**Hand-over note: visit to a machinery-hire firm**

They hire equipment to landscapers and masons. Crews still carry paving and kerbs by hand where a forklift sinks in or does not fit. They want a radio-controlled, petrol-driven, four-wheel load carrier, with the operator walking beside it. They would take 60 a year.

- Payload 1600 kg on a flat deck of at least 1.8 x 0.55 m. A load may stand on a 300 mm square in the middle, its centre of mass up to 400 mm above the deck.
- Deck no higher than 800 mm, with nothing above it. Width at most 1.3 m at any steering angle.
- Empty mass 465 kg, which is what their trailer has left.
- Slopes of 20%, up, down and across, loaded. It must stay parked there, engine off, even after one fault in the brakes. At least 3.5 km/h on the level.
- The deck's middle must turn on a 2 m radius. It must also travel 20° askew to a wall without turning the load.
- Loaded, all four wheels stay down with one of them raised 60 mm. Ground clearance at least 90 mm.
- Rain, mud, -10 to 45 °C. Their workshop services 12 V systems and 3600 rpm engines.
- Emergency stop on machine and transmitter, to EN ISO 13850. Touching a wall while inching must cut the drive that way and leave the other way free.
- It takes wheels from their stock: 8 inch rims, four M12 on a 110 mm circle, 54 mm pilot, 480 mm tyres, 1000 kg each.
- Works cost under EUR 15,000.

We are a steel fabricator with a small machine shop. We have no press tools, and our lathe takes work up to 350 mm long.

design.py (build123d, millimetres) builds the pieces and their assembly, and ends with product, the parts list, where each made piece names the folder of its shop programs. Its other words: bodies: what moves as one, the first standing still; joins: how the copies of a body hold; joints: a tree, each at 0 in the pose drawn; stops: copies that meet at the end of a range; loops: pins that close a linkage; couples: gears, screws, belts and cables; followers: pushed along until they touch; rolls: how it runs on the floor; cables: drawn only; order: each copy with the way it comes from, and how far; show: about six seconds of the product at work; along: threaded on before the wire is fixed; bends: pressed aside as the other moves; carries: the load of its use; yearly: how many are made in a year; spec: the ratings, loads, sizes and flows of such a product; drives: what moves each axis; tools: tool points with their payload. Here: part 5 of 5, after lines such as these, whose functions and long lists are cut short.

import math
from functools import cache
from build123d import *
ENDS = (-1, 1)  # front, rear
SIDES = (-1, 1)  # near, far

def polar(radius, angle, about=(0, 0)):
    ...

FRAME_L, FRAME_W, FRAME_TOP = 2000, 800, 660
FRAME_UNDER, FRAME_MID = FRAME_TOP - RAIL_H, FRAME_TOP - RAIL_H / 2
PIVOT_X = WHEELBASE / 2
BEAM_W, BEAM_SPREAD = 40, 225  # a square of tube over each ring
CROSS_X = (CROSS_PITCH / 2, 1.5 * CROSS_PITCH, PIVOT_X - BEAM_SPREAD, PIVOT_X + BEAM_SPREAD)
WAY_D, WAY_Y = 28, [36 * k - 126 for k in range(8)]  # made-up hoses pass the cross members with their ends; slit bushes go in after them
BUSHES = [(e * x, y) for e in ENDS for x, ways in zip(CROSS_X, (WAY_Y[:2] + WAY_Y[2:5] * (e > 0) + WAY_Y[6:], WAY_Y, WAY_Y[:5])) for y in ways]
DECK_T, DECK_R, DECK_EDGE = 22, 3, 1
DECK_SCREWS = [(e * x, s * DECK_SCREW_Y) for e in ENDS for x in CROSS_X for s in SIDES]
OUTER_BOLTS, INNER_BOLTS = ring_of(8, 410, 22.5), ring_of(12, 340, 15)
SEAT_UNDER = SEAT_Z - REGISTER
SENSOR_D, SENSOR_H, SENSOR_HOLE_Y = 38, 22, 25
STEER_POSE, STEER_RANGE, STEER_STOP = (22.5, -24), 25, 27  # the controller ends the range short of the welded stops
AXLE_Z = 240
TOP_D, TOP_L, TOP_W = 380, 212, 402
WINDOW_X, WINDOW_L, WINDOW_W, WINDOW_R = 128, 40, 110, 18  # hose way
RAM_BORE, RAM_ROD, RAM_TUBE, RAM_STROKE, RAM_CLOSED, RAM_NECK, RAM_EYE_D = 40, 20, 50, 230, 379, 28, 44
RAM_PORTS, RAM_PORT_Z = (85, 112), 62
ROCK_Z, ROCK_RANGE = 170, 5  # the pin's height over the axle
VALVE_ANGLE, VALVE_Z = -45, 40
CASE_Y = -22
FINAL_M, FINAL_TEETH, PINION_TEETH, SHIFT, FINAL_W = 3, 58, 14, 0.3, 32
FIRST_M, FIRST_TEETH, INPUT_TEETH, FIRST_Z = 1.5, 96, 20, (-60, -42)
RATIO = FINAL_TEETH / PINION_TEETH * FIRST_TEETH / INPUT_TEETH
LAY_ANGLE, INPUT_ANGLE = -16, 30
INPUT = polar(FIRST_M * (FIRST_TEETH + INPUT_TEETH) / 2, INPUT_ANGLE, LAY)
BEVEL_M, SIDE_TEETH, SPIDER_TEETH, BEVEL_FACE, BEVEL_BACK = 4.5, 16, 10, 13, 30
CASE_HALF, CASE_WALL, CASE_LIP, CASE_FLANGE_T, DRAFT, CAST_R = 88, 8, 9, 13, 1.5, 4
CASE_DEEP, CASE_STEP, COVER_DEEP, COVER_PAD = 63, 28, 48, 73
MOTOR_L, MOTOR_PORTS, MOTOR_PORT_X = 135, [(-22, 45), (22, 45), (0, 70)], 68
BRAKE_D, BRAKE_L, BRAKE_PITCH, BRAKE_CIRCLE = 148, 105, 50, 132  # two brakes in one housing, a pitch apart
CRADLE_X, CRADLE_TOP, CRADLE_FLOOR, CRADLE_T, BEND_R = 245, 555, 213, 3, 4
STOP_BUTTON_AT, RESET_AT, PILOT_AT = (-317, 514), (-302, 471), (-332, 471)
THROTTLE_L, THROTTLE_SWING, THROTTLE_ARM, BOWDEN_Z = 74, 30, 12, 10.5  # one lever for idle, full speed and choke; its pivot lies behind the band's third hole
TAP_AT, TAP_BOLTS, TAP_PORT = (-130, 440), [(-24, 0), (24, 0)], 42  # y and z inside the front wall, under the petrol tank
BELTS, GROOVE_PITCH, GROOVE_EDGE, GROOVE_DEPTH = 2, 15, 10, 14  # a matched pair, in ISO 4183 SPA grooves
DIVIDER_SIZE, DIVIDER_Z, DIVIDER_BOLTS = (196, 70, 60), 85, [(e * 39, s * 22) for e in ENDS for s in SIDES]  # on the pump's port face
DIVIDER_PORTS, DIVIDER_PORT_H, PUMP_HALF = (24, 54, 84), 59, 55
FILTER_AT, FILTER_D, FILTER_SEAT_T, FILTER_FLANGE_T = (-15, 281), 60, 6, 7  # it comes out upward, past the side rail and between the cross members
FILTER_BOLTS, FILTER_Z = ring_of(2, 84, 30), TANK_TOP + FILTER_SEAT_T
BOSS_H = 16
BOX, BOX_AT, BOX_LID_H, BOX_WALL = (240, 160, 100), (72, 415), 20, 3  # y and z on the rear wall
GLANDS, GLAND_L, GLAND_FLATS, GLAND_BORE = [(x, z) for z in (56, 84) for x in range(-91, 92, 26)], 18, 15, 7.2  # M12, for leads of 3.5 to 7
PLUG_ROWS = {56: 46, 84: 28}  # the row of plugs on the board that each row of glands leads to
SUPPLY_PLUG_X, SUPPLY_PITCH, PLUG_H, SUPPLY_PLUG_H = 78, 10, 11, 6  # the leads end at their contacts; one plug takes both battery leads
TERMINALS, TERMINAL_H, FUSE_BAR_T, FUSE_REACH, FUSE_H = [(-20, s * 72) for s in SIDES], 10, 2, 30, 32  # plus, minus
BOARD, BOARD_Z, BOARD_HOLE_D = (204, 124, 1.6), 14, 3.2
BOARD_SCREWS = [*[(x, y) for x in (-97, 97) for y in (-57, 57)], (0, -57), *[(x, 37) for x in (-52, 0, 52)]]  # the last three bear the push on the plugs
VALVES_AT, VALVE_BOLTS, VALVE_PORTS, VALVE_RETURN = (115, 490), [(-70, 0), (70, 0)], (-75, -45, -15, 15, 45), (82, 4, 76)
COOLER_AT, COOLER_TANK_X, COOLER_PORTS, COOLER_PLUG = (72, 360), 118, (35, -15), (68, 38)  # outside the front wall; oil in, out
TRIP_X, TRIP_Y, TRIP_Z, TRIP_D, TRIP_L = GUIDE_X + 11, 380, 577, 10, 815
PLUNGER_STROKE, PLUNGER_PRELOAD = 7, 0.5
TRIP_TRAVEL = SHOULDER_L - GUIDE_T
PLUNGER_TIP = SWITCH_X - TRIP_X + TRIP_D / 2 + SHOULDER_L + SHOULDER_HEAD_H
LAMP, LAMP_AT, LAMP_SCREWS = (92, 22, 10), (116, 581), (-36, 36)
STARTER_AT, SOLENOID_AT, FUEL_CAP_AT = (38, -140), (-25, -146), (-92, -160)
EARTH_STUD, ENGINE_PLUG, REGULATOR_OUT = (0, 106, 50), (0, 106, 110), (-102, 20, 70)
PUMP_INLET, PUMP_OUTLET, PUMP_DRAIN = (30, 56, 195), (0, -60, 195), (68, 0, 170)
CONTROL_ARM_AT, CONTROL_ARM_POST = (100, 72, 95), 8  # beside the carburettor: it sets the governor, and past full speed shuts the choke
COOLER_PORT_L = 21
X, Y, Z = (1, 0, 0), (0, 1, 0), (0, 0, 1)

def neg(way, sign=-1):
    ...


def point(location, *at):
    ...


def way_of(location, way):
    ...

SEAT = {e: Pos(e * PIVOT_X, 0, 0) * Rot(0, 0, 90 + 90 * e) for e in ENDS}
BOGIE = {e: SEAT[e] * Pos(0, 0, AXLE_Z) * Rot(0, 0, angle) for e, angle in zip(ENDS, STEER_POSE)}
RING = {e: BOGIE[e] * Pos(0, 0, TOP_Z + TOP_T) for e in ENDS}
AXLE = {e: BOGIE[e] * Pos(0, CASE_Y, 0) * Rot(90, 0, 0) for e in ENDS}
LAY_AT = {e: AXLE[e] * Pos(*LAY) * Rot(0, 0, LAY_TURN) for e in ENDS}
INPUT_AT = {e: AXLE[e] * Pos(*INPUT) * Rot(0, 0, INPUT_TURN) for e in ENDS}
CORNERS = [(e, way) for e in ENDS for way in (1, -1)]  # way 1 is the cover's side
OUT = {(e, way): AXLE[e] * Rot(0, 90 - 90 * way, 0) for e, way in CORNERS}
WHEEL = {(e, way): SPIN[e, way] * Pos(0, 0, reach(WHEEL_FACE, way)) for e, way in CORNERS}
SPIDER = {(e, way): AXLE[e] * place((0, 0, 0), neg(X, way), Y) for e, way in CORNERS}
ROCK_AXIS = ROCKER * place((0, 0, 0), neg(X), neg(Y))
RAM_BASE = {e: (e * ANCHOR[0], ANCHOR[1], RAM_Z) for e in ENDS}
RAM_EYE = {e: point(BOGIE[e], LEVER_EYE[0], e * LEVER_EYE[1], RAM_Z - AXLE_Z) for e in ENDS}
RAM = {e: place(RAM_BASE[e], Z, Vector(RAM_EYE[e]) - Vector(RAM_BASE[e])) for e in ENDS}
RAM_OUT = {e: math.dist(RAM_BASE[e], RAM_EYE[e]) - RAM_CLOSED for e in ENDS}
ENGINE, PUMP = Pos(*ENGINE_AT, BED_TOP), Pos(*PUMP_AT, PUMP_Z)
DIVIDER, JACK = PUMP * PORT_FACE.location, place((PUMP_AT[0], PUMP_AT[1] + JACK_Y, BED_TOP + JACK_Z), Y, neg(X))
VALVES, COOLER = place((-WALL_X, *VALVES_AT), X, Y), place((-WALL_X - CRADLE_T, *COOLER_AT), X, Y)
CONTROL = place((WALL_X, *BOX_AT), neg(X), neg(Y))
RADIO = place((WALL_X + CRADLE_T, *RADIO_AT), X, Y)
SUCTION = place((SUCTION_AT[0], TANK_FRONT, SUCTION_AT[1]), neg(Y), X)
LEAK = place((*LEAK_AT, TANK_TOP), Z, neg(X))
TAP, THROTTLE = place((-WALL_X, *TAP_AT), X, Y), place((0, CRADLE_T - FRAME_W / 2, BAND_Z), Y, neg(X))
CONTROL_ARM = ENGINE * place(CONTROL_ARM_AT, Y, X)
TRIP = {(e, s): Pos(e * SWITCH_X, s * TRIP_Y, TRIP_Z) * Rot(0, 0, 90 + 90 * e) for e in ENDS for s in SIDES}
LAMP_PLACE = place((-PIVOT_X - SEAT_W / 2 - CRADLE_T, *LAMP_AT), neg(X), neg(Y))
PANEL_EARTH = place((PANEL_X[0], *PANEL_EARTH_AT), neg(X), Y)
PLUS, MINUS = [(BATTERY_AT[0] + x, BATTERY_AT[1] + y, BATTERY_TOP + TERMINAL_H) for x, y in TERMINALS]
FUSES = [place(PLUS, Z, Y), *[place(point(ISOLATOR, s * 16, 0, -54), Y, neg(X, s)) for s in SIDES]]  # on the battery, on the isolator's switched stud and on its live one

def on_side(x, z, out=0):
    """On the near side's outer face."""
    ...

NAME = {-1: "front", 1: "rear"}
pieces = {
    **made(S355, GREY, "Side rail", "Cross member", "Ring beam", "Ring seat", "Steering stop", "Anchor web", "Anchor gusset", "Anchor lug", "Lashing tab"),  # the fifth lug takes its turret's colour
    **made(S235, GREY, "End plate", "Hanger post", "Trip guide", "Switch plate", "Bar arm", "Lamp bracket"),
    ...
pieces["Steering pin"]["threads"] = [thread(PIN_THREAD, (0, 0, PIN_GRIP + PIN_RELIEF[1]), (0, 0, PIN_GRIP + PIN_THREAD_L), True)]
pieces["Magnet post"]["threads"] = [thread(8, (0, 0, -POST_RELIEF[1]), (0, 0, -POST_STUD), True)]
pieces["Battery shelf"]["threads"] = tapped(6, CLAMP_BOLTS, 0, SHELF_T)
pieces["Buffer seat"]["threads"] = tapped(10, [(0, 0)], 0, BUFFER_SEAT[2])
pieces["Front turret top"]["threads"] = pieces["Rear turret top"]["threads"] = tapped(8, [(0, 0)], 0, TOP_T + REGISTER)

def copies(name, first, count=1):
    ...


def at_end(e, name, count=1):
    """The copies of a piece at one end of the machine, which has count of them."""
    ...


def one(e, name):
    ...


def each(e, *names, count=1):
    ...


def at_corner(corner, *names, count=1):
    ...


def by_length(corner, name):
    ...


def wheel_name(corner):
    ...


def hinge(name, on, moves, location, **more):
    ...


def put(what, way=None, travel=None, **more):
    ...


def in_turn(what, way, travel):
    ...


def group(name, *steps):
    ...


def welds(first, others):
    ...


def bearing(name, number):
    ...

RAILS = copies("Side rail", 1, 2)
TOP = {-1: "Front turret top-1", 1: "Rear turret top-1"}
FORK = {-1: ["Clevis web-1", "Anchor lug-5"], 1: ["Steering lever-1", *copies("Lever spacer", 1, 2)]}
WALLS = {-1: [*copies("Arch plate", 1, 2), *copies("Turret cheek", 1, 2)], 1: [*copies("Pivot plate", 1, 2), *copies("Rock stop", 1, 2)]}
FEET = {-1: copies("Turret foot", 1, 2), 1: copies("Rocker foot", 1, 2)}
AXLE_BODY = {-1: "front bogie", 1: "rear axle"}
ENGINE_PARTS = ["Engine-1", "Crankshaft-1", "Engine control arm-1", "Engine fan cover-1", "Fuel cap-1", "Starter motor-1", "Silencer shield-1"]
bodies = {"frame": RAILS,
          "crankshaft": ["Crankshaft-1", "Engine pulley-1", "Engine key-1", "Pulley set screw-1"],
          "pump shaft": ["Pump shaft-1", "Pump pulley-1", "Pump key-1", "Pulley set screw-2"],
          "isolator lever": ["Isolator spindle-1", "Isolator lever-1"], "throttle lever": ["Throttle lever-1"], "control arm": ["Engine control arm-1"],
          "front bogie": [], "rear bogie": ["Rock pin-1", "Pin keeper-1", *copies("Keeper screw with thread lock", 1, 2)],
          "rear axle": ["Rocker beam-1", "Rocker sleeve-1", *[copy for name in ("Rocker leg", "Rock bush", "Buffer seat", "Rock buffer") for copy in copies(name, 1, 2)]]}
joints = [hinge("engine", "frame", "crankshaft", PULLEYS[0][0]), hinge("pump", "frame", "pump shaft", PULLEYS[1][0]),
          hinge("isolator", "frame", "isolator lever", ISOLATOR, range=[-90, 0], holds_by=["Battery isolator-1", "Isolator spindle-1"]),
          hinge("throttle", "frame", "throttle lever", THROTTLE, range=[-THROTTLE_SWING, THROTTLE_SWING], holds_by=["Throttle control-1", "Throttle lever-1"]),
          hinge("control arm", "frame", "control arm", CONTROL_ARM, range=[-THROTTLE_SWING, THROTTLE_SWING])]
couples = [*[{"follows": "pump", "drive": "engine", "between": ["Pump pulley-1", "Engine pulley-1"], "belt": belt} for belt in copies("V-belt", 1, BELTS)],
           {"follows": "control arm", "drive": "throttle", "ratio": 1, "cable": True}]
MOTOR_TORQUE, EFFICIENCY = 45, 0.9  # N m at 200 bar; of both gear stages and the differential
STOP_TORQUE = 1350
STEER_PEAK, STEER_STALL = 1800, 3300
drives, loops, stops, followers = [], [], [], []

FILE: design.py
# All welds are MAG fillets
joins = [*[[rivet, "Side rail-1", "press"] for rivet in copies("Plate rivet", 1, 2)], ["Isolator lever-1", "Isolator spindle-1", "press"], ["Filler cap-1", "Tank hood-1", "snap"],
         *welds("Ring seat-1", ["Lamp bracket-1"]), *welds("Clevis web-1", [TOP[-1], "Anchor lug-5"]), *welds("Tank shell-1", ["Tank hood-1", "Tank floor-1", "Tank boss-1"]), *welds("Tank floor-1", ["Tank hood-1"]), *welds("Battery shelf-1", ["Battery rim-1"]),
         *welds("Steering lever-1", [*copies("Lever spacer", 1, 2), "Pivot plate-1", "Rock stop-2"]), *welds(TOP[1], copies("Lever spacer", 1, 2)), *welds("Tank hood-1", ["Filter seat-1", "Tank boss-3", "Tank boss-4"]),
         *welds("Tank floor-1", ["Tank boss-2"]), *welds("Engine bed-1", ["Jack lug-1"]),
         *[weld for arch in WALLS[-1][:2] for weld in welds(arch, [*WALLS[-1][2:], *FEET[-1]])], *[weld for plate in WALLS[1][:2] for weld in welds(plate, WALLS[1][2:])],
         *welds("Rocker beam-1", ["Rocker sleeve-1", *copies("Rocker leg", 1, 2), *copies("Buffer seat", 1, 2)]), *[[leg, foot, "weld"] for leg, foot in zip(copies("Rocker leg", 1, 2), FEET[1])],
         *[[bush, "Rocker sleeve-1", "press"] for bush in copies("Rock bush", 1, 2)],
         *[[bush, f"Cross member-{1 + [e * x for e in ENDS for x in CROSS_X].index(at[0])}", "snap"] for bush, at in zip(copies("Hose bush", 1, len(BUSHES)), BUSHES)],
         *[[nut, "Cradle tray-1", "press"] for nut in copies("Cover nut", 1, 4)],
         *welds("Cradle tray-1", [*copies("Cradle side", 1, 2), *copies("Cradle lug", 1, 4), "Battery shelf-1"]),
         *welds("Cradle side-1", ["Button panel-1", "Front bearer-1", "Rear bearer-1"]), *welds("Cradle side-2", ["Front bearer-1", "Rear bearer-1", "Battery shelf-1"])]

for e, pose in zip(ENDS, STEER_POSE):
    end, cross, corners = NAME[e], at_end(e, "Cross member", len(CROSS_X)), [(e, 1), (e, -1)]
    axle = AXLE_BODY[e]
    bodies[f"{end} bogie"] += [*each(e, "Slewing ring inner", "Magnet post", "Sensor magnet", "Steering pin", "Pin washer", "Pin nut", "Window grommet"), TOP[e], *FORK[e], *WALLS[e], *at_end(e, "Ring bolt", 12)]
    bodies[axle] += [*each(e, "Gear case", "Case cover", "Short trumpet", "Long trumpet", "Drive motor", "Brake", "Input seal", "Oil plug", "Breather plug"),
                     *FEET[e], *each(e, "Case dowel", "Trumpet dowel", "Shaft seal", "Motor screw", "Bearing circlip", "Carrier bearing outer", "Intermediate bearing outer", "Input bearing outer", "Wheel bearing outer", count=2),
                     *at_end(e, "Foot screw", 8), *each(e, "Case screw", "Trumpet screw", count=10), *at_end(e, "Brake screw", 3)]
    bodies |= {
        f"{end} differential": [*each(e, "Differential carrier", "Carrier cover", "Final gear", "Cross pin"), *at_end(e, "Carrier screw", 6), *at_end(e, "Gear pin", 3),
                                *each(e, "Carrier bearing inner", "Journal bush", "Side gear washer", "Spider gear washer", count=2)],
        f"{end} intermediate shaft": [*each(e, "Intermediate shaft", "First gear", "Gear spacer", "Gear key"), *at_end(e, "Intermediate bearing inner", 2)],
        f"{end} input shaft": [*each(e, "Input shaft", "Motor coupling", "Motor shaft"), *each(e, "Brake disc", "Brake key", "Input bearing inner", count=2)],
        f"{end} cylinder": at_end(e, "Steering cylinder"), f"{end} piston": at_end(e, "Piston rod"), f"{end} trip bar": [one(e, "Trip bar"), *at_end(e, "Trip screw with thread lock", 2)]}
    joints += [
        hinge(f"{end} steering", "frame", f"{end} bogie", RING[e], range=[-STEER_RANGE - pose, STEER_RANGE - pose]),
        hinge(f"{end} cylinder swing", "frame", f"{end} cylinder", RAM[e]),  # it has no range of its own, and swings only as the steering takes it
        {"name": f"{end} cylinder stroke", "type": "slide", "on": f"{end} cylinder", "moves": f"{end} piston", "at": RAM_EYE[e], "axis": way_of(RAM[e], X), "range": [-RAM_OUT[e], RAM_STROKE - RAM_OUT[e]]},
        hinge(f"{end} drive", axle, f"{end} differential", AXLE[e]),
        hinge(f"{end} intermediate", axle, f"{end} intermediate shaft", LAY_AT[e]),
        hinge(f"{end} motor", axle, f"{end} input shaft", INPUT_AT[e]),
        {"name": f"{end} trip", "type": "slide", "on": "frame", "moves": f"{end} trip bar", "at": [e * TRIP_X, 0, TRIP_Z], "axis": [-e, 0, 0], "range": [0, TRIP_TRAVEL], "holds_by": "hand"}]  # the plungers' springs bring it back
    for s, plunger, screw in zip(SIDES, at_end(e, "Trip switch plunger", 2), at_end(e, "Trip screw with thread lock", 2)):
        name = f"{end} {'near' if s < 0 else 'far'} trip plunger"
        bodies[name] = [plunger]
        joints += [{"name": name, "type": "slide", "on": "frame", "moves": name, "at": point(TRIP[e, s], PLUNGER_TIP, 0, 0), "axis": [-e, 0, 0], "range": [-PLUNGER_PRELOAD, PLUNGER_STROKE - PLUNGER_PRELOAD]}]
        followers += [{"joint": name, "between": [plunger, screw], "toward": -1}]
    loops += [{"between": [f"{end} piston", f"{end} bogie"], "at": RAM_EYE[e], "axis": list(Z)}]
    stops += [{"joint": f"{end} trip", "at": at, "between": [copy, at_end(e, "Trip guide", 2)[0]]} for at, copy in ((0, at_end(e, "Trip screw with thread lock", 2)[0]), (TRIP_TRAVEL, one(e, "Trip bar")))]
    couples += [{"follows": f"{end} intermediate", "drive": f"{end} drive", "ratio": -FINAL_TEETH / PINION_TEETH, "between": each(e, "Intermediate shaft", "Final gear")},
                {"follows": f"{end} motor", "drive": f"{end} intermediate", "ratio": -FIRST_TEETH / INPUT_TEETH, "between": each(e, "Input shaft", "First gear")}]
    drives += [{"joint": f"{end} steering", "by": each(e, "Steering cylinder", "Piston rod"), "rated": 840, "peak": STEER_PEAK, "speed": 12},
               {"joint": f"{end} drive", "by": each(e, "Drive motor", "Motor shaft"), "rated": 625, "peak": round(MOTOR_TORQUE * RATIO * EFFICIENCY, -2), "speed": 47 * 6, "brake": True}]
    joins += [*[weld for rail in RAILS for weld in welds(rail, [*cross, one(e, "End plate")])],
              *[weld for beam in at_end(e, "Ring beam", 2) for weld in welds(beam, [*cross[2:], one(e, "Ring seat")])],
              *[[rail, other, "weld"] for name in ("Lashing tab", "Hanger post", "Switch plate") for rail, other in zip(RAILS, at_end(e, name, 2))],
              *welds(one(e, "Ring seat"), [*cross[2:], *at_end(e, "Steering stop", 2), one(e, "Anchor web")]),
              *welds(cross[1], each(e, "Anchor web", "Anchor gusset")), *welds(one(e, "Anchor web"), [one(e, "Anchor gusset"), *at_end(e, "Anchor lug", 2)]),
              *welds(one(e, "Anchor gusset"), at_end(e, "Anchor lug", 2)), *welds(one(e, "End plate"), at_end(e, "Bar arm", 2)),
              *[[arm, other, "weld"] for name in ("Trip guide", "Switch plate") for arm, other in zip(at_end(e, "Bar arm", 2), at_end(e, name, 2))],
              *[[guide, plate, "weld"] for guide, plate in zip(at_end(e, "Trip guide", 2), at_end(e, "Switch plate", 2))],
              *[[nut, cross[k // 2], "crimp"] for k, nut in enumerate(at_end(e, "Rivet nut", 2 * len(CROSS_X)))],
              *welds(TOP[e], WALLS[e]),
              [one(e, "Window grommet"), TOP[e], "snap"], [*each(e, "Sensor magnet", "Magnet post"), "glue"], [*each(e, "Input seal", "Case cover"), "press"],
              *[[dowel, one(e, "Gear case"), "press"] for dowel in at_end(e, "Case dowel", 2)],
              *[[ring, one(e, f"{name} shaft"), "press"] for name in ("Intermediate", "Input") for ring in at_end(e, f"{name} bearing inner", 2)],
              *[[ring, one(e, half), "press"] for name in ("Carrier bearing inner", "Journal bush") for ring, half in zip(at_end(e, name, 2), ("Carrier cover", "Differential carrier"))],
              *[[pin, one(e, name), "press"] for pin in at_end(e, "Gear pin", 3) for name in ("Final gear", "Differential carrier")],
              [*each(e, "First gear", "Intermediate shaft"), "press"]]
    # The wheels turn with the differential, and against each other through its spider gears
    first, spider = wheel_name(corners[0]), f"{end} spider 1"
    for k, c in enumerate(corners):
        shaft, (side_gear, spider_gear) = by_length(c, "half shaft"), at_corner(c, "Side gear", "Spider gear")
        bodies |= {wheel_name(c): [shaft, *at_corner(c, "Side gear", "Shaft collar", "Wheel bearing inner", "Hub", "End washer", "Hub screw with thread lock", "Rim", "Tyre", "Tyre valve"),
                                   *at_corner(c, "Wheel bolt with thread lock", count=4)], f"{end} spider {k + 1}": [spider_gear]}
        joints += [hinge(wheel_name(c), f"{end} differential", wheel_name(c), OUT[c]), hinge(f"{end} spider {k + 1}", f"{end} differential", f"{end} spider {k + 1}", SPIDER[c])]
        couples += [{"follows": f"{end} spider {k + 1}", "drive": first, "ratio": -SIDE_TEETH / SPIDER_TEETH, "between": [spider_gear, *at_corner(corners[0], "Side gear")]}]
        # The collar is shrunk on hot, and the tyre's beads are seated by its air
        joins += [*[[ring, shaft, "press"] for ring in at_corner(c, "Shaft collar", "Wheel bearing inner")], *[[part, by_length(c, "trumpet"), "press"] for part in at_corner(c, "Shaft seal", "Trumpet dowel")],
                  [*at_corner(c, "Tyre", "Rim"), "press"], [*at_corner(c, "Tyre valve", "Rim"), "snap"], [*at_corner(c, "Bearing circlip"), by_length(c, "trumpet"), "snap"]]
    couples += [{"follows": wheel_name(corners[1]), "drive": spider, "ratio": -SPIDER_TEETH / SIDE_TEETH, "between": [*at_corner(corners[1], "Side gear"), *at_corner(corners[0], "Spider gear")]}]

joints.insert(next(k for k, joint in enumerate(joints) if joint["name"] == "rear drive"),
              hinge("rear rock", "rear bogie", "rear axle", ROCK_AXIS, range=[-ROCK_RANGE, ROCK_RANGE], holds_by="load"))  # the ground sets it
stops += [{"joint": "rear rock", "at": s * ROCK_RANGE, "between": ["Rocker beam-1", stop]} for s, stop in zip((1, -1), copies("Rock stop", 1, 2))]


def ring_frame_steps(e):
    """The seat is welded to its square of tubes and faced, before that goes between the rails."""
    tag, cross = f"{NAME[e]} ring frame", at_end(e, "Cross member", len(CROSS_X))
    return [group(tag, put(one(e, "Ring seat")), put(cross[2:], Z, 20), put(at_end(e, "Ring beam", 2), Z, 80)), put(f"@{tag}", Y, 30), put(cross[:2], Y, 30)]


def frame_steps(e):
    inward = neg(X, -e)
    return [put(at_end(e, "Steering stop", 2), neg(Z), 30),
            put(one(e, "Anchor web"), neg(Z), 40), put(one(e, "Anchor gusset"), inward, 30), put(at_end(e, "Anchor lug", 2), (e, -1, 0), 100),
            put(one(e, "End plate"), neg(X, e), 30), put(each(e, "Lashing tab", "Hanger post", "Switch plate", count=2), neg(Z), 30), put(at_end(e, "Trip guide", 2), neg(Z), 50), put(at_end(e, "Bar arm", 2), Z, 30)]


def half_case_steps(c):
    """A case half with its trumpet."""
    e, way = c
    tag, inward = f"{wheel_name(c)} trumpet", way_of(OUT[c], neg(Z))
    return [put(one(e, "Case cover" if way > 0 else "Gear case")), group(tag, put(by_length(c, "trumpet")), put(at_corner(c, "Trumpet dowel"), inward, 25)),
            put(f"@{tag}", neg(inward), 30), put(at_corner(c, "Trumpet screw", count=5), inward, 110)]


def ring_bolt_steps(e):
    """At the front, those between the arch plates come up through the arch."""
    if e > 0:
        return [put(at_end(e, "Ring bolt", 12), neg(Z), 170)]
    bolts = list(zip(at_end(e, "Ring bolt", 12), INNER_BOLTS))
    inside = {s: [bolt for bolt, (x, y) in bolts if abs(x) < TOP_L / 2 and s * y > 0] for s in SIDES}
    return [put([bolt for bolt, (x, _) in bolts if abs(x) > TOP_L / 2], neg(Z), 260),
            *[put(inside[s], path=[[0, 0, -40], way_of(BOGIE[e], (0, -s * 100, 0)), [0, 0, -220]]) for s in SIDES]]


def foot_screw_steps(c):
    """The inner pair comes in through the arch."""
    screws, (e, way) = at_corner(c, "Foot screw", count=4), c
    out = way_of(BOGIE[e], (-250, 0, 0))
    return [put(screws[::2], path=[[0, 0, 60], way_of(BOGIE[e], (0, way * 55, 0)), out]), put(screws[1::2], path=[[0, 0, 35], out])]


def fork_steps(e):
    return in_turn(FORK[e], way_of(BOGIE[e], neg(Y)), 60) if e < 0 else [put(copies("Lever spacer", 1, 2), neg(Z), 20), put("Steering lever-1", neg(Z), 20)]


def turret_steps(e):
    """The turret with its slewing ring; the front one is screwed to its axle, the rear one pinned to the rocker."""
    end, feet, across = NAME[e], put(FEET[e], neg(Z), 20), way_of(BOGIE[e], neg(X))
    plates = [put(plate, way_of(BOGIE[e], neg(X, e * -way)), 40) for plate, way in zip(WALLS[e], SIDES)]
    welded = [*fork_steps(e), put(WALLS[e][2:], neg(Z), 30), *plates, feet] if e < 0 else [put(WALLS[e][2:], neg(Z), 30), *plates, *fork_steps(e)]
    turret = [group(f"{end} turret", put(TOP[e]), *welded, put(one(e, "Window grommet"), Z, 20), put(one(e, "Magnet post"), Z, 20), put(one(e, "Sensor magnet"), Z, 10),
                    put(each(e, "Slewing ring inner", "Slewing ring outer"), Z, 60), *ring_bolt_steps(e)), put(f"@{end} turret", Z, 150)]
    if e < 0:
        return [*turret, *foot_screw_steps((e, 1)), *foot_screw_steps((e, -1))]
    screws = at_end(e, "Foot screw", 8)
    return [group("rocker", put("Rocker beam-1"), put("Rocker sleeve-1", across, 120), put(copies("Rocker leg", 1, 2), neg(Z), 90), feet, put(copies("Buffer seat", 1, 2), Z, 20),
                  put("Rock bush-1", neg(across), 30), put("Rock bush-2", across, 30)),
            put("@rocker", Z, 100), put(screws[::2], path=[[0, 0, 35], way_of(BOGIE[e], (-250, 0, 0))]), put(screws[1::2], Z, 200), put(copies("Rock buffer", 1, 2), Z, 20), *turret,
            put("Rock pin-1", across, 170), put("Pin keeper-1", Z, 10), put(copies("Keeper screw with thread lock", 1, 2), across, 25)]


def bogie_steps(e):
    end, near, far = NAME[e], (e, 1), (e, -1)
    up, down, k = way_of(AXLE[e], Z), way_of(AXLE[e], neg(Z)), 2 + e
    steps = [
        *half_case_steps(far),
        group(f"{end} input", put(one(e, "Input shaft")), put(bearing("Input", k), down, 30)), put(f"@{end} input", up, 200),
        group(f"{end} gear train",  # both go into the case together and in mesh, as each one's gear overhangs a bearing of the other
              group(f"{end} differential", put(one(e, "Differential carrier")), put(at_corner(far, "Journal bush"), up, 100), put(at_corner(far, "Side gear washer"), up, 80), put(at_corner(far, "Side gear"), up, 80),
                    put(at_end(e, "Spider gear washer", 2), up, 60), put(at_end(e, "Spider gear", 2), up, 80), put(one(e, "Cross pin"), way_of(AXLE[e], X), 120),
                    put(at_corner(near, "Side gear"), up, 40), put(at_corner(near, "Side gear washer"), up, 20), put(one(e, "Final gear"), down, 110), put(at_end(e, "Gear pin", 3), down, 60),
                    group(f"{end} carrier cover", put(one(e, "Carrier cover")), put(at_corner(near, "Journal bush"), down, 35)), put(f"@{end} carrier cover", up, 20),
                    put(at_end(e, "Carrier screw", 6), down, 70), put(bearing("Carrier", k), up, 30), put(bearing("Carrier", k + 1), down, 30)),
              put(f"@{end} differential"),
              group(f"{end} intermediate", put(one(e, "Intermediate shaft")), put(one(e, "Gear key"), way_of(LAY_AT[e], X), 15), put(one(e, "First gear"), down, 70), put(one(e, "Gear spacer"), down, 30),
                    put(bearing("Intermediate", k), down, 30), put(bearing("Intermediate", k + 1), up, 30)),
              put(f"@{end} intermediate", way_of(AXLE[e], (*polar(1, LAY_ANGLE), 0)), 60)),
        put(f"@{end} gear train", up, 200), put(bearing("Input", k + 1), up, 120), put(at_end(e, "Case dowel", 2), up, 20),
        group(f"{end} cover", *half_case_steps(near)), put(f"@{end} cover", up, 180), put(at_end(e, "Case screw", 10), up, 40),
        put(one(e, "Input seal"), up, 100), put(each(e, "Oil plug", "Breather plug"), up, 45), put(at_end(e, "Brake key", 2), way_of(INPUT_AT[e], X), 15),
        put([one(e, "Brake"), *at_end(e, "Brake disc", 2)], up, 100), put(at_end(e, "Brake screw", 3), up, 130), put(one(e, "Motor coupling"), down, 30), put(each(e, "Drive motor", "Motor shaft"), down, 40), put(at_end(e, "Motor screw", 2), down, 40)]
    for c in (near, far):
        out, tag = way_of(OUT[c], Z), wheel_name(c)
        steps += [group(f"{tag} shaft", put(by_length(c, "half shaft")), put(at_corner(c, "Shaft collar"), out, 130), put(at_corner(c, "Wheel bearing inner", "Wheel bearing outer"), out, 110)),
                  put(at_corner(c, "Shaft seal"), out, 45), put(f"@{tag} shaft", out, 425), put(at_corner(c, "Bearing circlip"), out, 90),
                  put(at_corner(c, "Hub"), out, 90), put(at_corner(c, "End washer"), out, 30), put(at_corner(c, "Hub screw with thread lock"), out, 50)]
    return [*steps, *turret_steps(e)]


def underside_steps(e):
    end, pins = NAME[e], [1 + (e > 0), 3 + (e > 0)]
    return [put(one(e, "Steering angle sensor"), neg(Z), 20), put(at_end(e, "Sensor screw", 2), neg(Z), 25),
            group(f"{end} bogie", *bogie_steps(e)), put(f"@{end} bogie", neg(Z), 150), put(at_end(e, "Seat screw", 8), Z, 70),
            put(each(e, "Steering cylinder", "Piston rod"), path=[[0, -60, 0], [0, 0, -450]], turn={"at": list(RAM_BASE[e]), "axis": list(Z), "angle": -10 * e}),
            put([f"Steering pin-{k}" for k in pins], neg(Z), 90),
            *[put(f"{name}-{k}", path=[[0, 0, 27], aside, [0, 0, 130]]) for k, aside in zip(pins, ([-e * 100, 0, 0], [e * 60, -30, 0])) for name in ("Pin washer", "Pin nut")],
            put(one(e, "Trip bar"), neg(X, e), 20), put(at_end(e, "Trip screw with thread lock", 2), neg(X, -e), 30),
            *[put(pair, neg(Y, s), 40) for s, *pair in zip(SIDES, at_end(e, "Trip switch", 2), at_end(e, "Trip switch plunger", 2))],
            *[put(at_end(e, "Switch screw", 4)[s + 1:s + 3], neg(Y, s), 45) for s in SIDES]]


def wheel_steps(c):
    # The tyre is levered over the rim's flange
    out, tag = way_of(OUT[c], Z), wheel_name(c)
    return [group(tag, put(at_corner(c, "Rim")), put(at_corner(c, "Tyre valve"), way_of(WHEEL[c] * Rot(0, 0, VALVE_ANGLE), X), 40), put(at_corner(c, "Tyre"), out, 250)),
            put(f"@{tag}", out, 160), put(at_corner(c, "Wheel bolt with thread lock", count=4), out, 120)]


cradle_steps = [
    put("Cradle tray-1"), put(copies("Cover nut", 1, 4), Z, 10), put("Cradle side-2", Y, 20), put(["Front bearer-1", "Rear bearer-1", "Battery shelf-1"], Z, 320), put("Battery rim-1", Z, 260), put("Cradle side-1", neg(Y), 20),
    put(copies("Cradle lug", 1, 4), Z, 20), put("Button panel-1", neg(X), 60), put("Earth screw-1", neg(X), 20), put("Earth nut-1", X, 15),
    put("Oil cooler-1", neg(X), 30), put(copies("Wall screw with thread lock", 3, 4), path=[[25, 0, 0], [0, 25, 0], [0, 0, 260]]),
    group("power unit", put("Engine bed-1"), put("Jack lug-1", Z, 10), group("jack screw", put("Jack screw-1"), put("Jack nut-1", Y, 45)), put("@jack screw", neg(Y), 40), put(copies("Engine mount", 1, 4), neg(Z), 30), put(copies("Mount nut", 1, 4), Z, 30),
          put(ENGINE_PARTS, Z, 80), put(copies("Engine screw with thread lock", 1, 4), neg(Z), 35),
          group("pump", put("Pump slide-1"), put(["Pump-1", "Pump shaft-1"], Z, 80), put(copies("Pump bolt", 1, 2), neg(Z), 45),
                *[put(nut, path=[[0, 0, 14], [s * 40, 0, 0]]) for nut, s in zip(copies("Pump nut", 1, 2), (1, -1))], put("Flow divider-1", neg(Y), 20), put(copies("Divider screw", 1, 4), neg(Y), 90)),
          put("@pump", Z, 80), put(copies("Slide washer", 1, 4), neg(Z), 10), put(copies("Slide screw", 1, 4), neg(Z), 25),
          put(["Engine key-1", "Pump key-1"], path=[[8, 0, 0], [0, 0, -60]]), put(["Engine pulley-1", "Pump pulley-1"], neg(Z), 65), put(copies("Pulley set screw", 1, 2), Y, 25),
          put(copies("V-belt", 1, BELTS), in_place="wound")),  # laid over the pulleys with the pump slid back
    put("@power unit", Z, 350), put("Fuel tap-1", path=[[10, 0, 0], [0, 120, 0], [0, 0, 150]]), put(copies("Tap screw", 1, 2), neg(X), 25),
    put(copies("Mount screw with thread lock", 1, 4), neg(Z), 70), put("Belt cover-1", neg(Z), 10), put(copies("Cover screw with thread lock", 1, 4), neg(Z), 20),
    group("oil tank", put("Tank floor-1"), put("Tank shell-1", Z, 20), put("Tank boss-1", neg(Y), 20), put("Tank boss-2", neg(Z), 20),
          group("tank hood", put("Tank hood-1"), put("Tank boss-3", neg(Y), 20), put("Tank boss-4", Z, 20)), put("@tank hood", Y, 160), put("Filter seat-1", Z, 10),
          put("Suction elbow-1", neg(Y), 25), put("Tank drain plug-1", neg(Z), 20), put("Sight glass-1", Y, 20), put(["Return filter-1", "Filler cap-1", "Drain elbow-1"], Z, 150), put(copies("Filter screw", 1, 2), Z, 25)),
    put("@oil tank", Z, 340), put(copies("Tank screw with thread lock", 1, 4), Z, 300),
    put("Steering valve block-1", Z, 140), put(copies("Wall screw with thread lock", 1, 2), neg(X), 25),
    put("Radio receiver-1", X, 20), put(copies("Radio screw", 1, 2), neg(X), 20),
    group("controller", put("Control box-1"), put("Controller board-1", neg(X), 110), put(copies("Board screw", 1, len(BOARD_SCREWS)), neg(X), 110), put("Control box lid-1", neg(X), 20), put(copies("Lid screw", 1, 4), neg(X), 40)),
    put("@controller", Z, 260), put(copies("Box screw", 1, 4), X, 20),
    put(copies("Battery rod", 1, 2), Z, 270), put("Battery-1", Z, 270), put("Battery clamp-1", Z, 90), put(copies("Battery nut", 1, 2), Z, 90), put("Main fuse-1", Z, 90), put("Terminal screw-1", Z, 90),
    put(["Emergency stop button-1", "Emergency stop head-1"], neg(Y), 60), put(["Reset button-1", "Pilot lamp-1"], neg(Y), 35), put(["Stop button nut-1", "Reset button nut-1", "Pilot lamp nut-1"], Y, 55),
    put(["Throttle control-1", "Throttle lever-1"], path=[[0, 5, 0], [0, 0, 120]]), put("Throttle plate-1", neg(Y), 20), put(copies("Throttle screw", 1, 2), neg(Y), 25)]

order = [put("Side rail-1"), *ring_frame_steps(-1), *ring_frame_steps(1), put("Side rail-2", Y, 30),
         *frame_steps(-1), *frame_steps(1), put("Lamp bracket-1", neg(Z), 40), put("Work lamp-1", neg(X), 20), put(copies("Lamp screw", 1, 2), neg(X), 25),
         *underside_steps(-1), *underside_steps(1),
         group("cradle", *cradle_steps), put("@cradle", neg(Z), 400), put(copies("Hanger bolt with thread lock", 1, 4), neg(Z), 30),
         put(["Battery isolator-1", "Isolator spindle-1"], Y, 120), put("Isolator nut-1", neg(Y), 35), put("Isolator lever-1", neg(Y), 20),
         put(["Controller fuse-1", "Charge fuse-1"], Y, 20), put(copies("Isolator screw", 1, 2), Y, 25), put("Load plate-1", neg(Y), 10), put(copies("Plate rivet", 1, 2), neg(Y), 15),
         *[put([bush for bush, (x, _) in zip(copies("Hose bush", 1, len(BUSHES)), BUSHES) if e * x > 0], neg(X, -e), 50) for e in ENDS],
         *[step for c in CORNERS for step in wheel_steps(c)], put(copies("Rivet nut", 1, len(DECK_SCREWS)), Z, 20), put("Deck-1", Z, 30), put(copies("Deck screw", 1, len(DECK_SCREWS)), Z, 40)]


# ======== Hoses and cables
def lead(d, *corners, finish="black rubber"):
    """A run through corners, each bent to a little over three diameters. A corner is a point of the frame, or (body, point)."""
    bodies_on = [c[0] if isinstance(c[0], str) else "frame" for c in corners]
    points = [Vector(*(c[1] if isinstance(c[0], str) else c)) for c in corners]
    ways = [(b - a).normalized() for a, b in zip(points, points[1:])]
    marks = [(bodies_on[0], points[0], ways[0])]
    for body, corner, before, after in zip(bodies_on[1:], points[1:], ways, ways[1:]):
        leg = 3.1 * d * math.tan(math.radians(before.get_angle(after) / 2))
        marks += [(body, corner - before * leg, before), (body, corner + after * leg, after)] if leg > 0.5 else [(body, corner, after)]
    marks.append((bodies_on[-1], points[-1], ways[-1]))
    return {"d": d, "finish": finish, "through": [[body, [round(v, 1) for v in at], [round(v, 3) for v in way]] for body, at, way in marks]}


def from_box(number):
    """From a plug on the board out through its gland; the last two glands lead to the supply plug."""
    (across, up), pole = GLANDS[number], number - len(GLANDS) + 2
    x, high = (across, PLUG_H) if pole < 0 else (SUPPLY_PLUG_X + SUPPLY_PITCH * (pole - 0.5), SUPPLY_PLUG_H)
    aside = [point(CONTROL, across, BOX[1] / 2 - 15, up)] * (pole >= 0)
    return [point(CONTROL, x, PLUG_ROWS[up], BOARD_Z + BOARD[2] + high), point(CONTROL, x, PLUG_ROWS[up], up), *aside, point(CONTROL, across, BOX[1] / 2 + GLAND_L + 4, up)]


def box_run(d, number, level, *corners, **more):
    """A lead that rises from its gland to a level of its own."""
    start = from_box(number)
    return lead(d, *start[:-1], (*start[-1][:2], level), *corners, **more)


def to_turret(e, y, slot, drop, dip=0):
    """Through the cross members, down the open ring and the turret's window."""
    over = point(BOGIE[e], WINDOW_X, -e * slot, FRAME_MID - AXLE_Z - dip)
    return [(e * (CROSS_X[2] + BEAM_W - y / 4), y, FRAME_MID), over, (f"{NAME[e]} bogie", point(BOGIE[e], WINDOW_X, -e * slot, drop))]


def on_axle(e, *points):
    return [(AXLE_BODY[e], point(BOGIE[e], *p)) for p in points]


def drive_hose(e, k):
    """Forward line, drain or reverse line of one axle's motor. They lean forward as they rise: the front ones clear the nearest cross member, the rear ones pass through theirs."""
    port, (up, along) = point(DIVIDER, e * DIVIDER_PORTS[k], DIVIDER_PORT_H, DIVIDER_SIZE[2] / 2), MOTOR_PORTS[(0, 2, 1)[k]]
    x, y, z = INPUT[0] + MOTOR_PORT_X, CASE_Y + CASE_HALF + along, INPUT[1] - e * up
    slot, out = 23 * k - 20, x + (80, 105, 55)[k if e < 0 else 2 - k]
    return lead(HOSE_D if up else DRAIN_D, port, (*port[:2], port[2] + 35), (port[0] - (75 if e < 0 else 32), WAY_Y[2 + k], FRAME_MID), *to_turret(e, WAY_Y[2 + k], slot, 205 - 8 * k),
                *on_axle(e, (out, -e * slot, 110), (out, y, z), (x, y, z)))


def steering_hose(e, k):
    port, ram = point(VALVES, VALVE_PORTS[2 + e + k], 48, 42), point(RAM[e], RAM_PORTS[1 - k], 0, RAM_PORT_Z)
    over = [(port[0], WAY_Y[5 + k], FRAME_MID)] if e < 0 else [(*port[:2], FRAME_MID), *[(x, WAY_Y[6 + k], FRAME_MID) for x in (-135, 130)], (210, WAY_Y[5 + k], FRAME_MID)]
    return lead(STEER_HOSE_D, port, *[(*port[:2], port[2] + 15)] * (e < 0), *over, (e * (CROSS_X[1] + 26), WAY_Y[5 + k], FRAME_MID), (*ram[:2], FRAME_MID), (f"{NAME[e]} cylinder", ram))


def to_end(d, e, k, y, *corners):
    """One of the three leads to an end of the machine, through the cross members at y."""
    gland, level = (7 - k, 538 + 8 * k) if e > 0 else (12 - k, 570 + 7 * k)
    x = from_box(gland)[-1][0]
    return box_run(d, gland, level, (x, y, level), (x, y, FRAME_MID), *corners)


def end_leads(e):
    """To the near trip switch and on to the far one, to the angle sensor, and to the brake; from the brake's terminals on to the pulse encoder."""
    (near, far), sensor = [point(TRIP[e, s], 132, 0, 0) for s in SIDES], point(SEAT[e], SENSOR_D / 2 + 10, 0, SEAT_UNDER - 11)
    brake, encoder = (INPUT[0] + BRAKE_D / 2 + 8, CASE_Y - COVER_PAD - 38, INPUT[1]), (INPUT[0] + 56, CASE_Y + CASE_HALF + 115, INPUT[1])
    outer, inner, link = WAY_Y[0] - 4, WAY_Y[0] + 4, near[2] - 6
    return [to_end(LEAD_D, e, 0, outer, (e * 330, outer, FRAME_MID), (e * 400, -290, FRAME_MID), (e * 440, -300, 588), (e * 520, -350, 588), (e * 780, -350, 588), (e * 825, *near[1:]), near),
            lead(LEAD_D, (*near[:2], link), (e * 825, near[1], link), (e * 780, -340, 580), (e * 520, -340, 580), (e * 478, -280, 580), (e * 478, -250, 610), (e * 478, 250, 610),
                 (e * 478, 280, 580), (e * 520, 340, 580), (e * 780, 340, 580), (e * 825, *far[1:]), far),
            to_end(LEAD_D, e, 1, inner, (e * 555, inner, FRAME_MID), (e * (PIVOT_X - 110), -95, FRAME_MID), (e * (PIVOT_X - 70), -60, sensor[2]), (e * (PIVOT_X - 62), 0, sensor[2]), sensor),
            to_end(MULTICORE_D, e, 2, WAY_Y[1], *to_turret(e, WAY_Y[1], -44, 170, 40), *on_axle(e, (brake[0] + 25, brake[1], 110), (brake[0] + 25, *brake[1:]), brake)),
            lead(LEAD_D, *on_axle(e, (brake[0] - 12, brake[1] + 10, -10), (290, brake[1] + 10, -10), (290, -60, -55), (290, encoder[1], -55), (290, *encoder[1:]), encoder))]


SUCTION_D, LEAK_D, HOSE_D, RETURN_D, DRAIN_D, STEER_HOSE_D, FUEL_D, BATTERY_D, MULTICORE_D, LEAD_D = 22, 19, 17, 15, 13, 11, 8, 9, 7, 5
MAIN_FUSED, CONTROL_FUSED, CHARGE_FUSED = [point(at, FUSE_REACH, 0, FUSE_H) for at in FUSES]
ISOLATOR_OUT, ISOLATOR_IN = [point(at, 0, 0, FUSE_BAR_T + 8) for at in FUSES[1:]]
SOLENOID, EARTH, ENGINE_SOCKET, CHARGE = [point(ENGINE, *at) for at in ((*SOLENOID_AT, 64), EARTH_STUD, ENGINE_PLUG, REGULATOR_OUT)]
ENGINE_BOND, FRAME_BOND = (EARTH[0] - 4, EARTH[1] - 3, EARTH[2]), point(PANEL_EARTH, 4, 0, -CRADLE_T - 6)  # lugs under the two nuts
COILS = [point(PUMP, s * 24, 83, 128) for s in (1, -1)]
VALVE_P, VALVE_T = point(VALVES, VALVE_PORTS[0], 48, 42), point(VALVES, *VALVE_RETURN)

COOLER_IN, COOLER_OUT = [point(COOLER, COOLER_TANK_X, up, COOLER_PORT_L) for up in COOLER_PORTS]
COOLER_SOCKET = point(COOLER, *COOLER_PLUG, 15)
PUMP_IN, PUMP_OUT, CASE_DRAIN = [point(PUMP, *at) for at in (PUMP_INLET, PUMP_OUTLET, PUMP_DRAIN)]
FILTER_IN = point(Pos(*FILTER_AT, FILTER_Z), -52, 0, 24)
TANK_OUT, LEAK_IN = [point(at, 0, 36, BOSS_H + 19) for at in (SUCTION, LEAK)]
STOP_BACK, RESET_BACK, PILOT_BACK = [point(on_side(*at), 0, 0, -deep) for at, deep in ((STOP_BUTTON_AT, 46), (RESET_AT, 24), (PILOT_AT, 24))]
TAP_IN, TAP_OUT, TAP_COIL = *[point(TAP, s * TAP_PORT, 0, 14) for s in SIDES], point(TAP, 8, 38, 10)
LEVER_POST, ARM_POST = point(THROTTLE, THROTTLE_ARM, -4, BOWDEN_Z), point(CONTROL_ARM, THROTTLE_ARM, 4, CONTROL_ARM_POST)

# Oil: the piston pump drives both motors in a closed circuit, 33 L/min and 200 bar at most. The flow divider gives each axle half, so one that slips takes nothing from the other.
#   Charge pump and steering pump draw 14 L/min. Leaks and the oil that is flushed from the loop, 6.5 L/min, leave the pump's case by a DN12 hose straight to the tank:
#   0.7 bar in the cases with VG46 at -10 C. The steering oil, 7.5 L/min, leaves the valves' open centres by DN10 hoses through the cooler and the filter,
#   which takes the 2.3 kW of full work away with the tank 40 K over the air.
# Supply: one rail of 12 V from the 18 Ah battery, through the 125 A fuse on its post and the isolator. The engine's regulator charges it with 20 A, by 4 mm2 and a 30 A fuse
#   on the isolator's battery side: turned off, the isolator cuts the controller from both, which sets the brakes and stops the engine.
#   Starter, 90 A for seconds: 16 mm2 from the isolator.
#   Minus: 16 mm2 from the battery to the engine's stud, and on past the rubber mounts to the earth screw, so that a lead which chafes on the frame blows its fuse.
#   Controller, 18 A at work and 23 A at most behind its 25 A fuse: two leads of 4 mm2 into one 50 A plug, with a 30 A fuse on the isolator.
#   Logic, angle sensors and pulse encoders: 5 V, 0.3 A from the board's regulator.
#   Cooler fan, 4 A on its own thermostat, and lamp, 0.25 A on an output: 12 V behind a 7.5 A fuse; oil temperature: an input, cooler lead.
#   Receiver, 0.1 A: 12 V, serial line and two stop contacts, radio lead. Reset button: an input, pilot lamp: an output, panel lead.
# Coil rail: 12 V through two stop relays in series. Each has a loop of its own through the stop button and the receiver, one on the plus and one on the minus side,
#   so a short between them drops both; the processor watches both loops and tries both contacts at each start.
#   When a loop opens, the pump centres, the valves and the fuel tap shut, the brakes fall in, and the board's ignition relay earths the magneto.
#   Cores that carry a coil are of 0.75 mm2, and each branch has a fuse:
#   Each axle's two brakes, 7.5 A: an output each. All four open one after another at 3.3 A, 4 while the engine charges, and are held at half; pulse encoders: inputs, axle leads.
#   Steering, 5 A: four valve coils of 1.5 A, two at a time, an output each, valve lead; angle sensors: inputs, a lead each.
#   Engine, 5 A: starter solenoid, 4 A on an output, and fuel tap, 0.3 A; engine speed: an input, engine lead.
#   Pump, 3 A: two coils of 1.5 A, an output and a lead each. Each is fed through both switches of the trip bar toward which it drives:
#   a pressed bar cuts that way and the processor sets the brakes, but the machine can back off. A bar's last 4 mm stop it only from 0.06 m/s,
#   so inching is held to 0.05; people are guarded by the driver's stop and the stop button alone.
cables = [
    *[drive_hose(e, k) for e in ENDS for k in range(3)],
    *[steering_hose(e, k) for e in ENDS for k in range(2)],
    lead(SUCTION_D, TANK_OUT, (*TANK_OUT[:2], TANK_OUT[2] + 20), (TANK_OUT[0], *PUMP_IN[1:]), PUMP_IN),
    lead(STEER_HOSE_D, PUMP_OUT, (PUMP_OUT[0], -32, PUMP_OUT[2]), (VALVE_P[0], -32, PUMP_OUT[2]), (VALVE_P[0], -32, 576), (*VALVE_P[:2], 576), VALVE_P),
    lead(RETURN_D, VALVE_T, (-112, *VALVE_T[1:]), (-112, *COOLER_IN[1:]), COOLER_IN),
    lead(LEAK_D, CASE_DRAIN, (*CASE_DRAIN[:2], LEAK_IN[2]), (LEAK_IN[0], LEAK_IN[1] - 25, LEAK_IN[2]), LEAK_IN),
    lead(RETURN_D, COOLER_OUT, (-160, *COOLER_OUT[1:]), (-192, FILTER_IN[1] + 20, COOLER_OUT[2]), (-192, *FILTER_IN[1:]), FILTER_IN),
    lead(FUEL_D, (-205, -225, 493), (-205, -225, TAP_IN[2]), (TAP_IN[0], TAP_IN[1] - 10, TAP_IN[2]), TAP_IN),
    lead(FUEL_D, TAP_OUT, (TAP_OUT[0], TAP_OUT[1] + 26, TAP_OUT[2]), (-215, -62, 322), (60, -75, 322), (130, -133, 322), (130, -133, 379)),  # round the engine's cool side to the carburettor
    lead(LEAD_D, TAP_COIL, (TAP_COIL[0], -60, TAP_COIL[2]), (-150, -50, 430), (-100, -88, ENGINE_SOCKET[2]), (ENGINE_SOCKET[0] - 6, *ENGINE_SOCKET[1:])),
    lead(LEAD_D, ("throttle lever", LEVER_POST), (*LEVER_POST[:2], 470), (5, -389, 440), (42, -384, 322), (46, -295, 322), (ARM_POST[0], -250, 322), (*ARM_POST[:2], 322), (*ARM_POST[:2], 360),
         ("control arm", ARM_POST), finish="light grey rubber"),  # the Bowden cable, in a heat sleeve
    lead(BATTERY_D, MAIN_FUSED, (*MAIN_FUSED[:2], 590), (212, 200, 590), (212, -165, 590), (60, -165, 590), (ISOLATOR_IN[0], -205, FRAME_MID), ISOLATOR_IN, finish="red rubber"),
    lead(BATTERY_D, ISOLATOR_OUT, (ISOLATOR_OUT[0], -225, FRAME_MID), (ISOLATOR_OUT[0], -180, 606), (ISOLATOR_OUT[0], -44, 606), (ISOLATOR_OUT[0], -44, 381), (-150, -60, 381), (-190, -130, 350),
         (-190, SOLENOID[1], 332), (*SOLENOID[:2], 332), SOLENOID, finish="red rubber"),
    lead(LEAD_D, CHARGE, (*CHARGE[:2], 352), (-140, -80, 366), (20, -60, 366), (20, -60, 610), (CHARGE_FUSED[0], -140, 612), (CHARGE_FUSED[0], -200, FRAME_MID), CHARGE_FUSED, finish="red rubber"),
    lead(BATTERY_D, MINUS, (*MINUS[:2], 530), (106, MINUS[1], 530), (106, 200, 530), (106, -25, 480), (EARTH[0], -25, EARTH[2]), EARTH),
    lead(BATTERY_D, ENGINE_BOND, (-88, *ENGINE_BOND[1:]), (-88, -46, 441), (-88, -46, 570), (-200, -200, 570), (-280, -215, 570), (FRAME_BOND[0], -250, FRAME_BOND[2]), FRAME_BOND),
    box_run(LEAD_D, 15, 536, (157, -100, 536), (140, -185, 574), (70, -195, 578), (40, -200, 594), (-30, -200, 594), (CONTROL_FUSED[0], -200, FRAME_MID), CONTROL_FUSED, finish="red rubber"),
    box_run(LEAD_D, 14, 534, (171, 40, 534), (171, 200, 534), (207, 250, 534), (207, MINUS[1], 534), (207, MINUS[1], MINUS[2] - 4), (MINUS[0] + 6, MINUS[1], MINUS[2] - 4)),
    box_run(MULTICORE_D, 0, 575, (263, 220, 575), point(RADIO, -20, 48, 20)),
    box_run(MULTICORE_D, 4, 546, (110, 24, 546), (60, -12, 470), (ENGINE_SOCKET[0], -12, ENGINE_SOCKET[2]), ENGINE_SOCKET),
    *[box_run(LEAD_D, 2 + k, 556 + 7 * k, (70, 164 - 26 * k, 556 + 7 * k), (*at[:2], 556 + 7 * k), at) for k, at in enumerate(COILS)],
    box_run(MULTICORE_D, 8, 590, (130, 225, 590), (-150, 225, 590), (-212, 250, 590), (-212, 250, VALVES_AT[1]), point(VALVES, 107, 0, 30)),
    box_run(LEAD_D, 9, 572, (60, 214, 572), (-130, 214, 572), (-130, 165, 560), (-130, 140, 500), (-130, *COOLER_SOCKET[1:]), COOLER_SOCKET),
    box_run(LEAD_D, 1, 582, (130, 115, 582), (-170, 115, 582), (-212, 115, 612), (-238, WAY_Y[7], FRAME_MID), (-330, WAY_Y[7], FRAME_MID), (-400, 290, FRAME_MID), (-440, 295, 590), (-860, 295, 590), (-900, 260, LAMP_AT[1] - 2), (-955, LAMP_AT[0], LAMP_AT[1] - 2), point(LAMP_PLACE, 0, -2, 0)),
    box_run(MULTICORE_D, 13, 556, (156, -50, 556), (110, -145, 590), (-170, -145, 590), (-225, -165, 578), (STOP_BACK[0], -220, 578), (STOP_BACK[0], -300, STOP_BACK[2]), STOP_BACK),
    *[lead(3, (STOP_BACK[0] + s * 5, STOP_BACK[1], STOP_BACK[2] - 7), (STOP_BACK[0] + s * 5, STOP_BACK[1] + 14, STOP_BACK[2] - 7), (at[0], STOP_BACK[1] + 14, at[2]), at) for s, at in ((1, RESET_BACK), (-1, PILOT_BACK))],
    *end_leads(-1), *end_leads(1)]

PAYLOAD_KG = 1600
SHOW_ROLL, SHOW_TURNS = -700, 720


def steered(front, rear, move):
    """Both axles at these angles from straight ahead."""
    return {"front steering": front - STEER_POSE[0], "rear steering": rear - STEER_POSE[1], "engine": SHOW_TURNS * move}


product = {
    "name": "Radio-controlled four-wheel load carrier robot, petrol, 1600 kg",
    "yearly": 60,
    "pieces": pieces, "bodies": bodies, "joins": joins, "joints": joints, "stops": stops, "followers": followers, "loops": loops, "couples": couples, "drives": drives, "cables": cables, "order": order,
    "tools": [{"on": "Deck-1", "at": [0, 0, FRAME_TOP + DECK_T], "payload_kg": PAYLOAD_KG}],
    "bends": [[buffer, TOP[1]] for buffer in copies("Rock buffer", 1, 2)],
    "carries": [{"on": ["Deck-1"], "newtons": round(PAYLOAD_KG * 9.81)}],
    "rolls": {"along": [1, 0, 0], "wheels": [[f"{NAME[c[0]]} drive", *at_corner(c, "Tyre")] for c in CORNERS]},
    "show": [{"move": steered(0, 0, 1), "seconds": 0.9},
             {"move": {"roll": SHOW_ROLL, **steered(0, 0, 2)}, "seconds": 1.4},
             {"move": steered(-STEER_RANGE, STEER_RANGE, 3), "seconds": 0.9},
             {"move": steered(-STEER_RANGE, -STEER_RANGE, 4), "seconds": 1.2},
             {"move": steered(0, 0, 5), "seconds": 0.8},
             {"move": {"roll": 0, **steered(0, 0, 6)}, "seconds": 1.3}],
    "spec": {"grams": 465000, "size": [None, None, FRAME_TOP + DECK_T], "volts": 12, "use": "vehicle, outdoor", "celsius": [-10, 45], "rpm": 3600,
             "loads": [{"joint": drive["joint"], "newton_metres": STOP_TORQUE if drive.get("brake") else STEER_STALL} for drive in drives],
             "flows": [{"of": "oil", "bar": 0.3, "in": [FILTER_IN[0] + 2, *FILTER_IN[1:]], "out": [*TANK_OUT[:2], TANK_OUT[2] - 2], "bore": 9},  # through the tank
                       {"of": "oil", "bar": 0.3, "in": [LEAK_IN[0], LEAK_IN[1] + 2, LEAK_IN[2]], "out": [*TANK_OUT[:2], TANK_OUT[2] - 2], "bore": 12}],
             "mates": [[hub, "PCD 110"] for hub in copies("Hub", 1, 4)]},
}
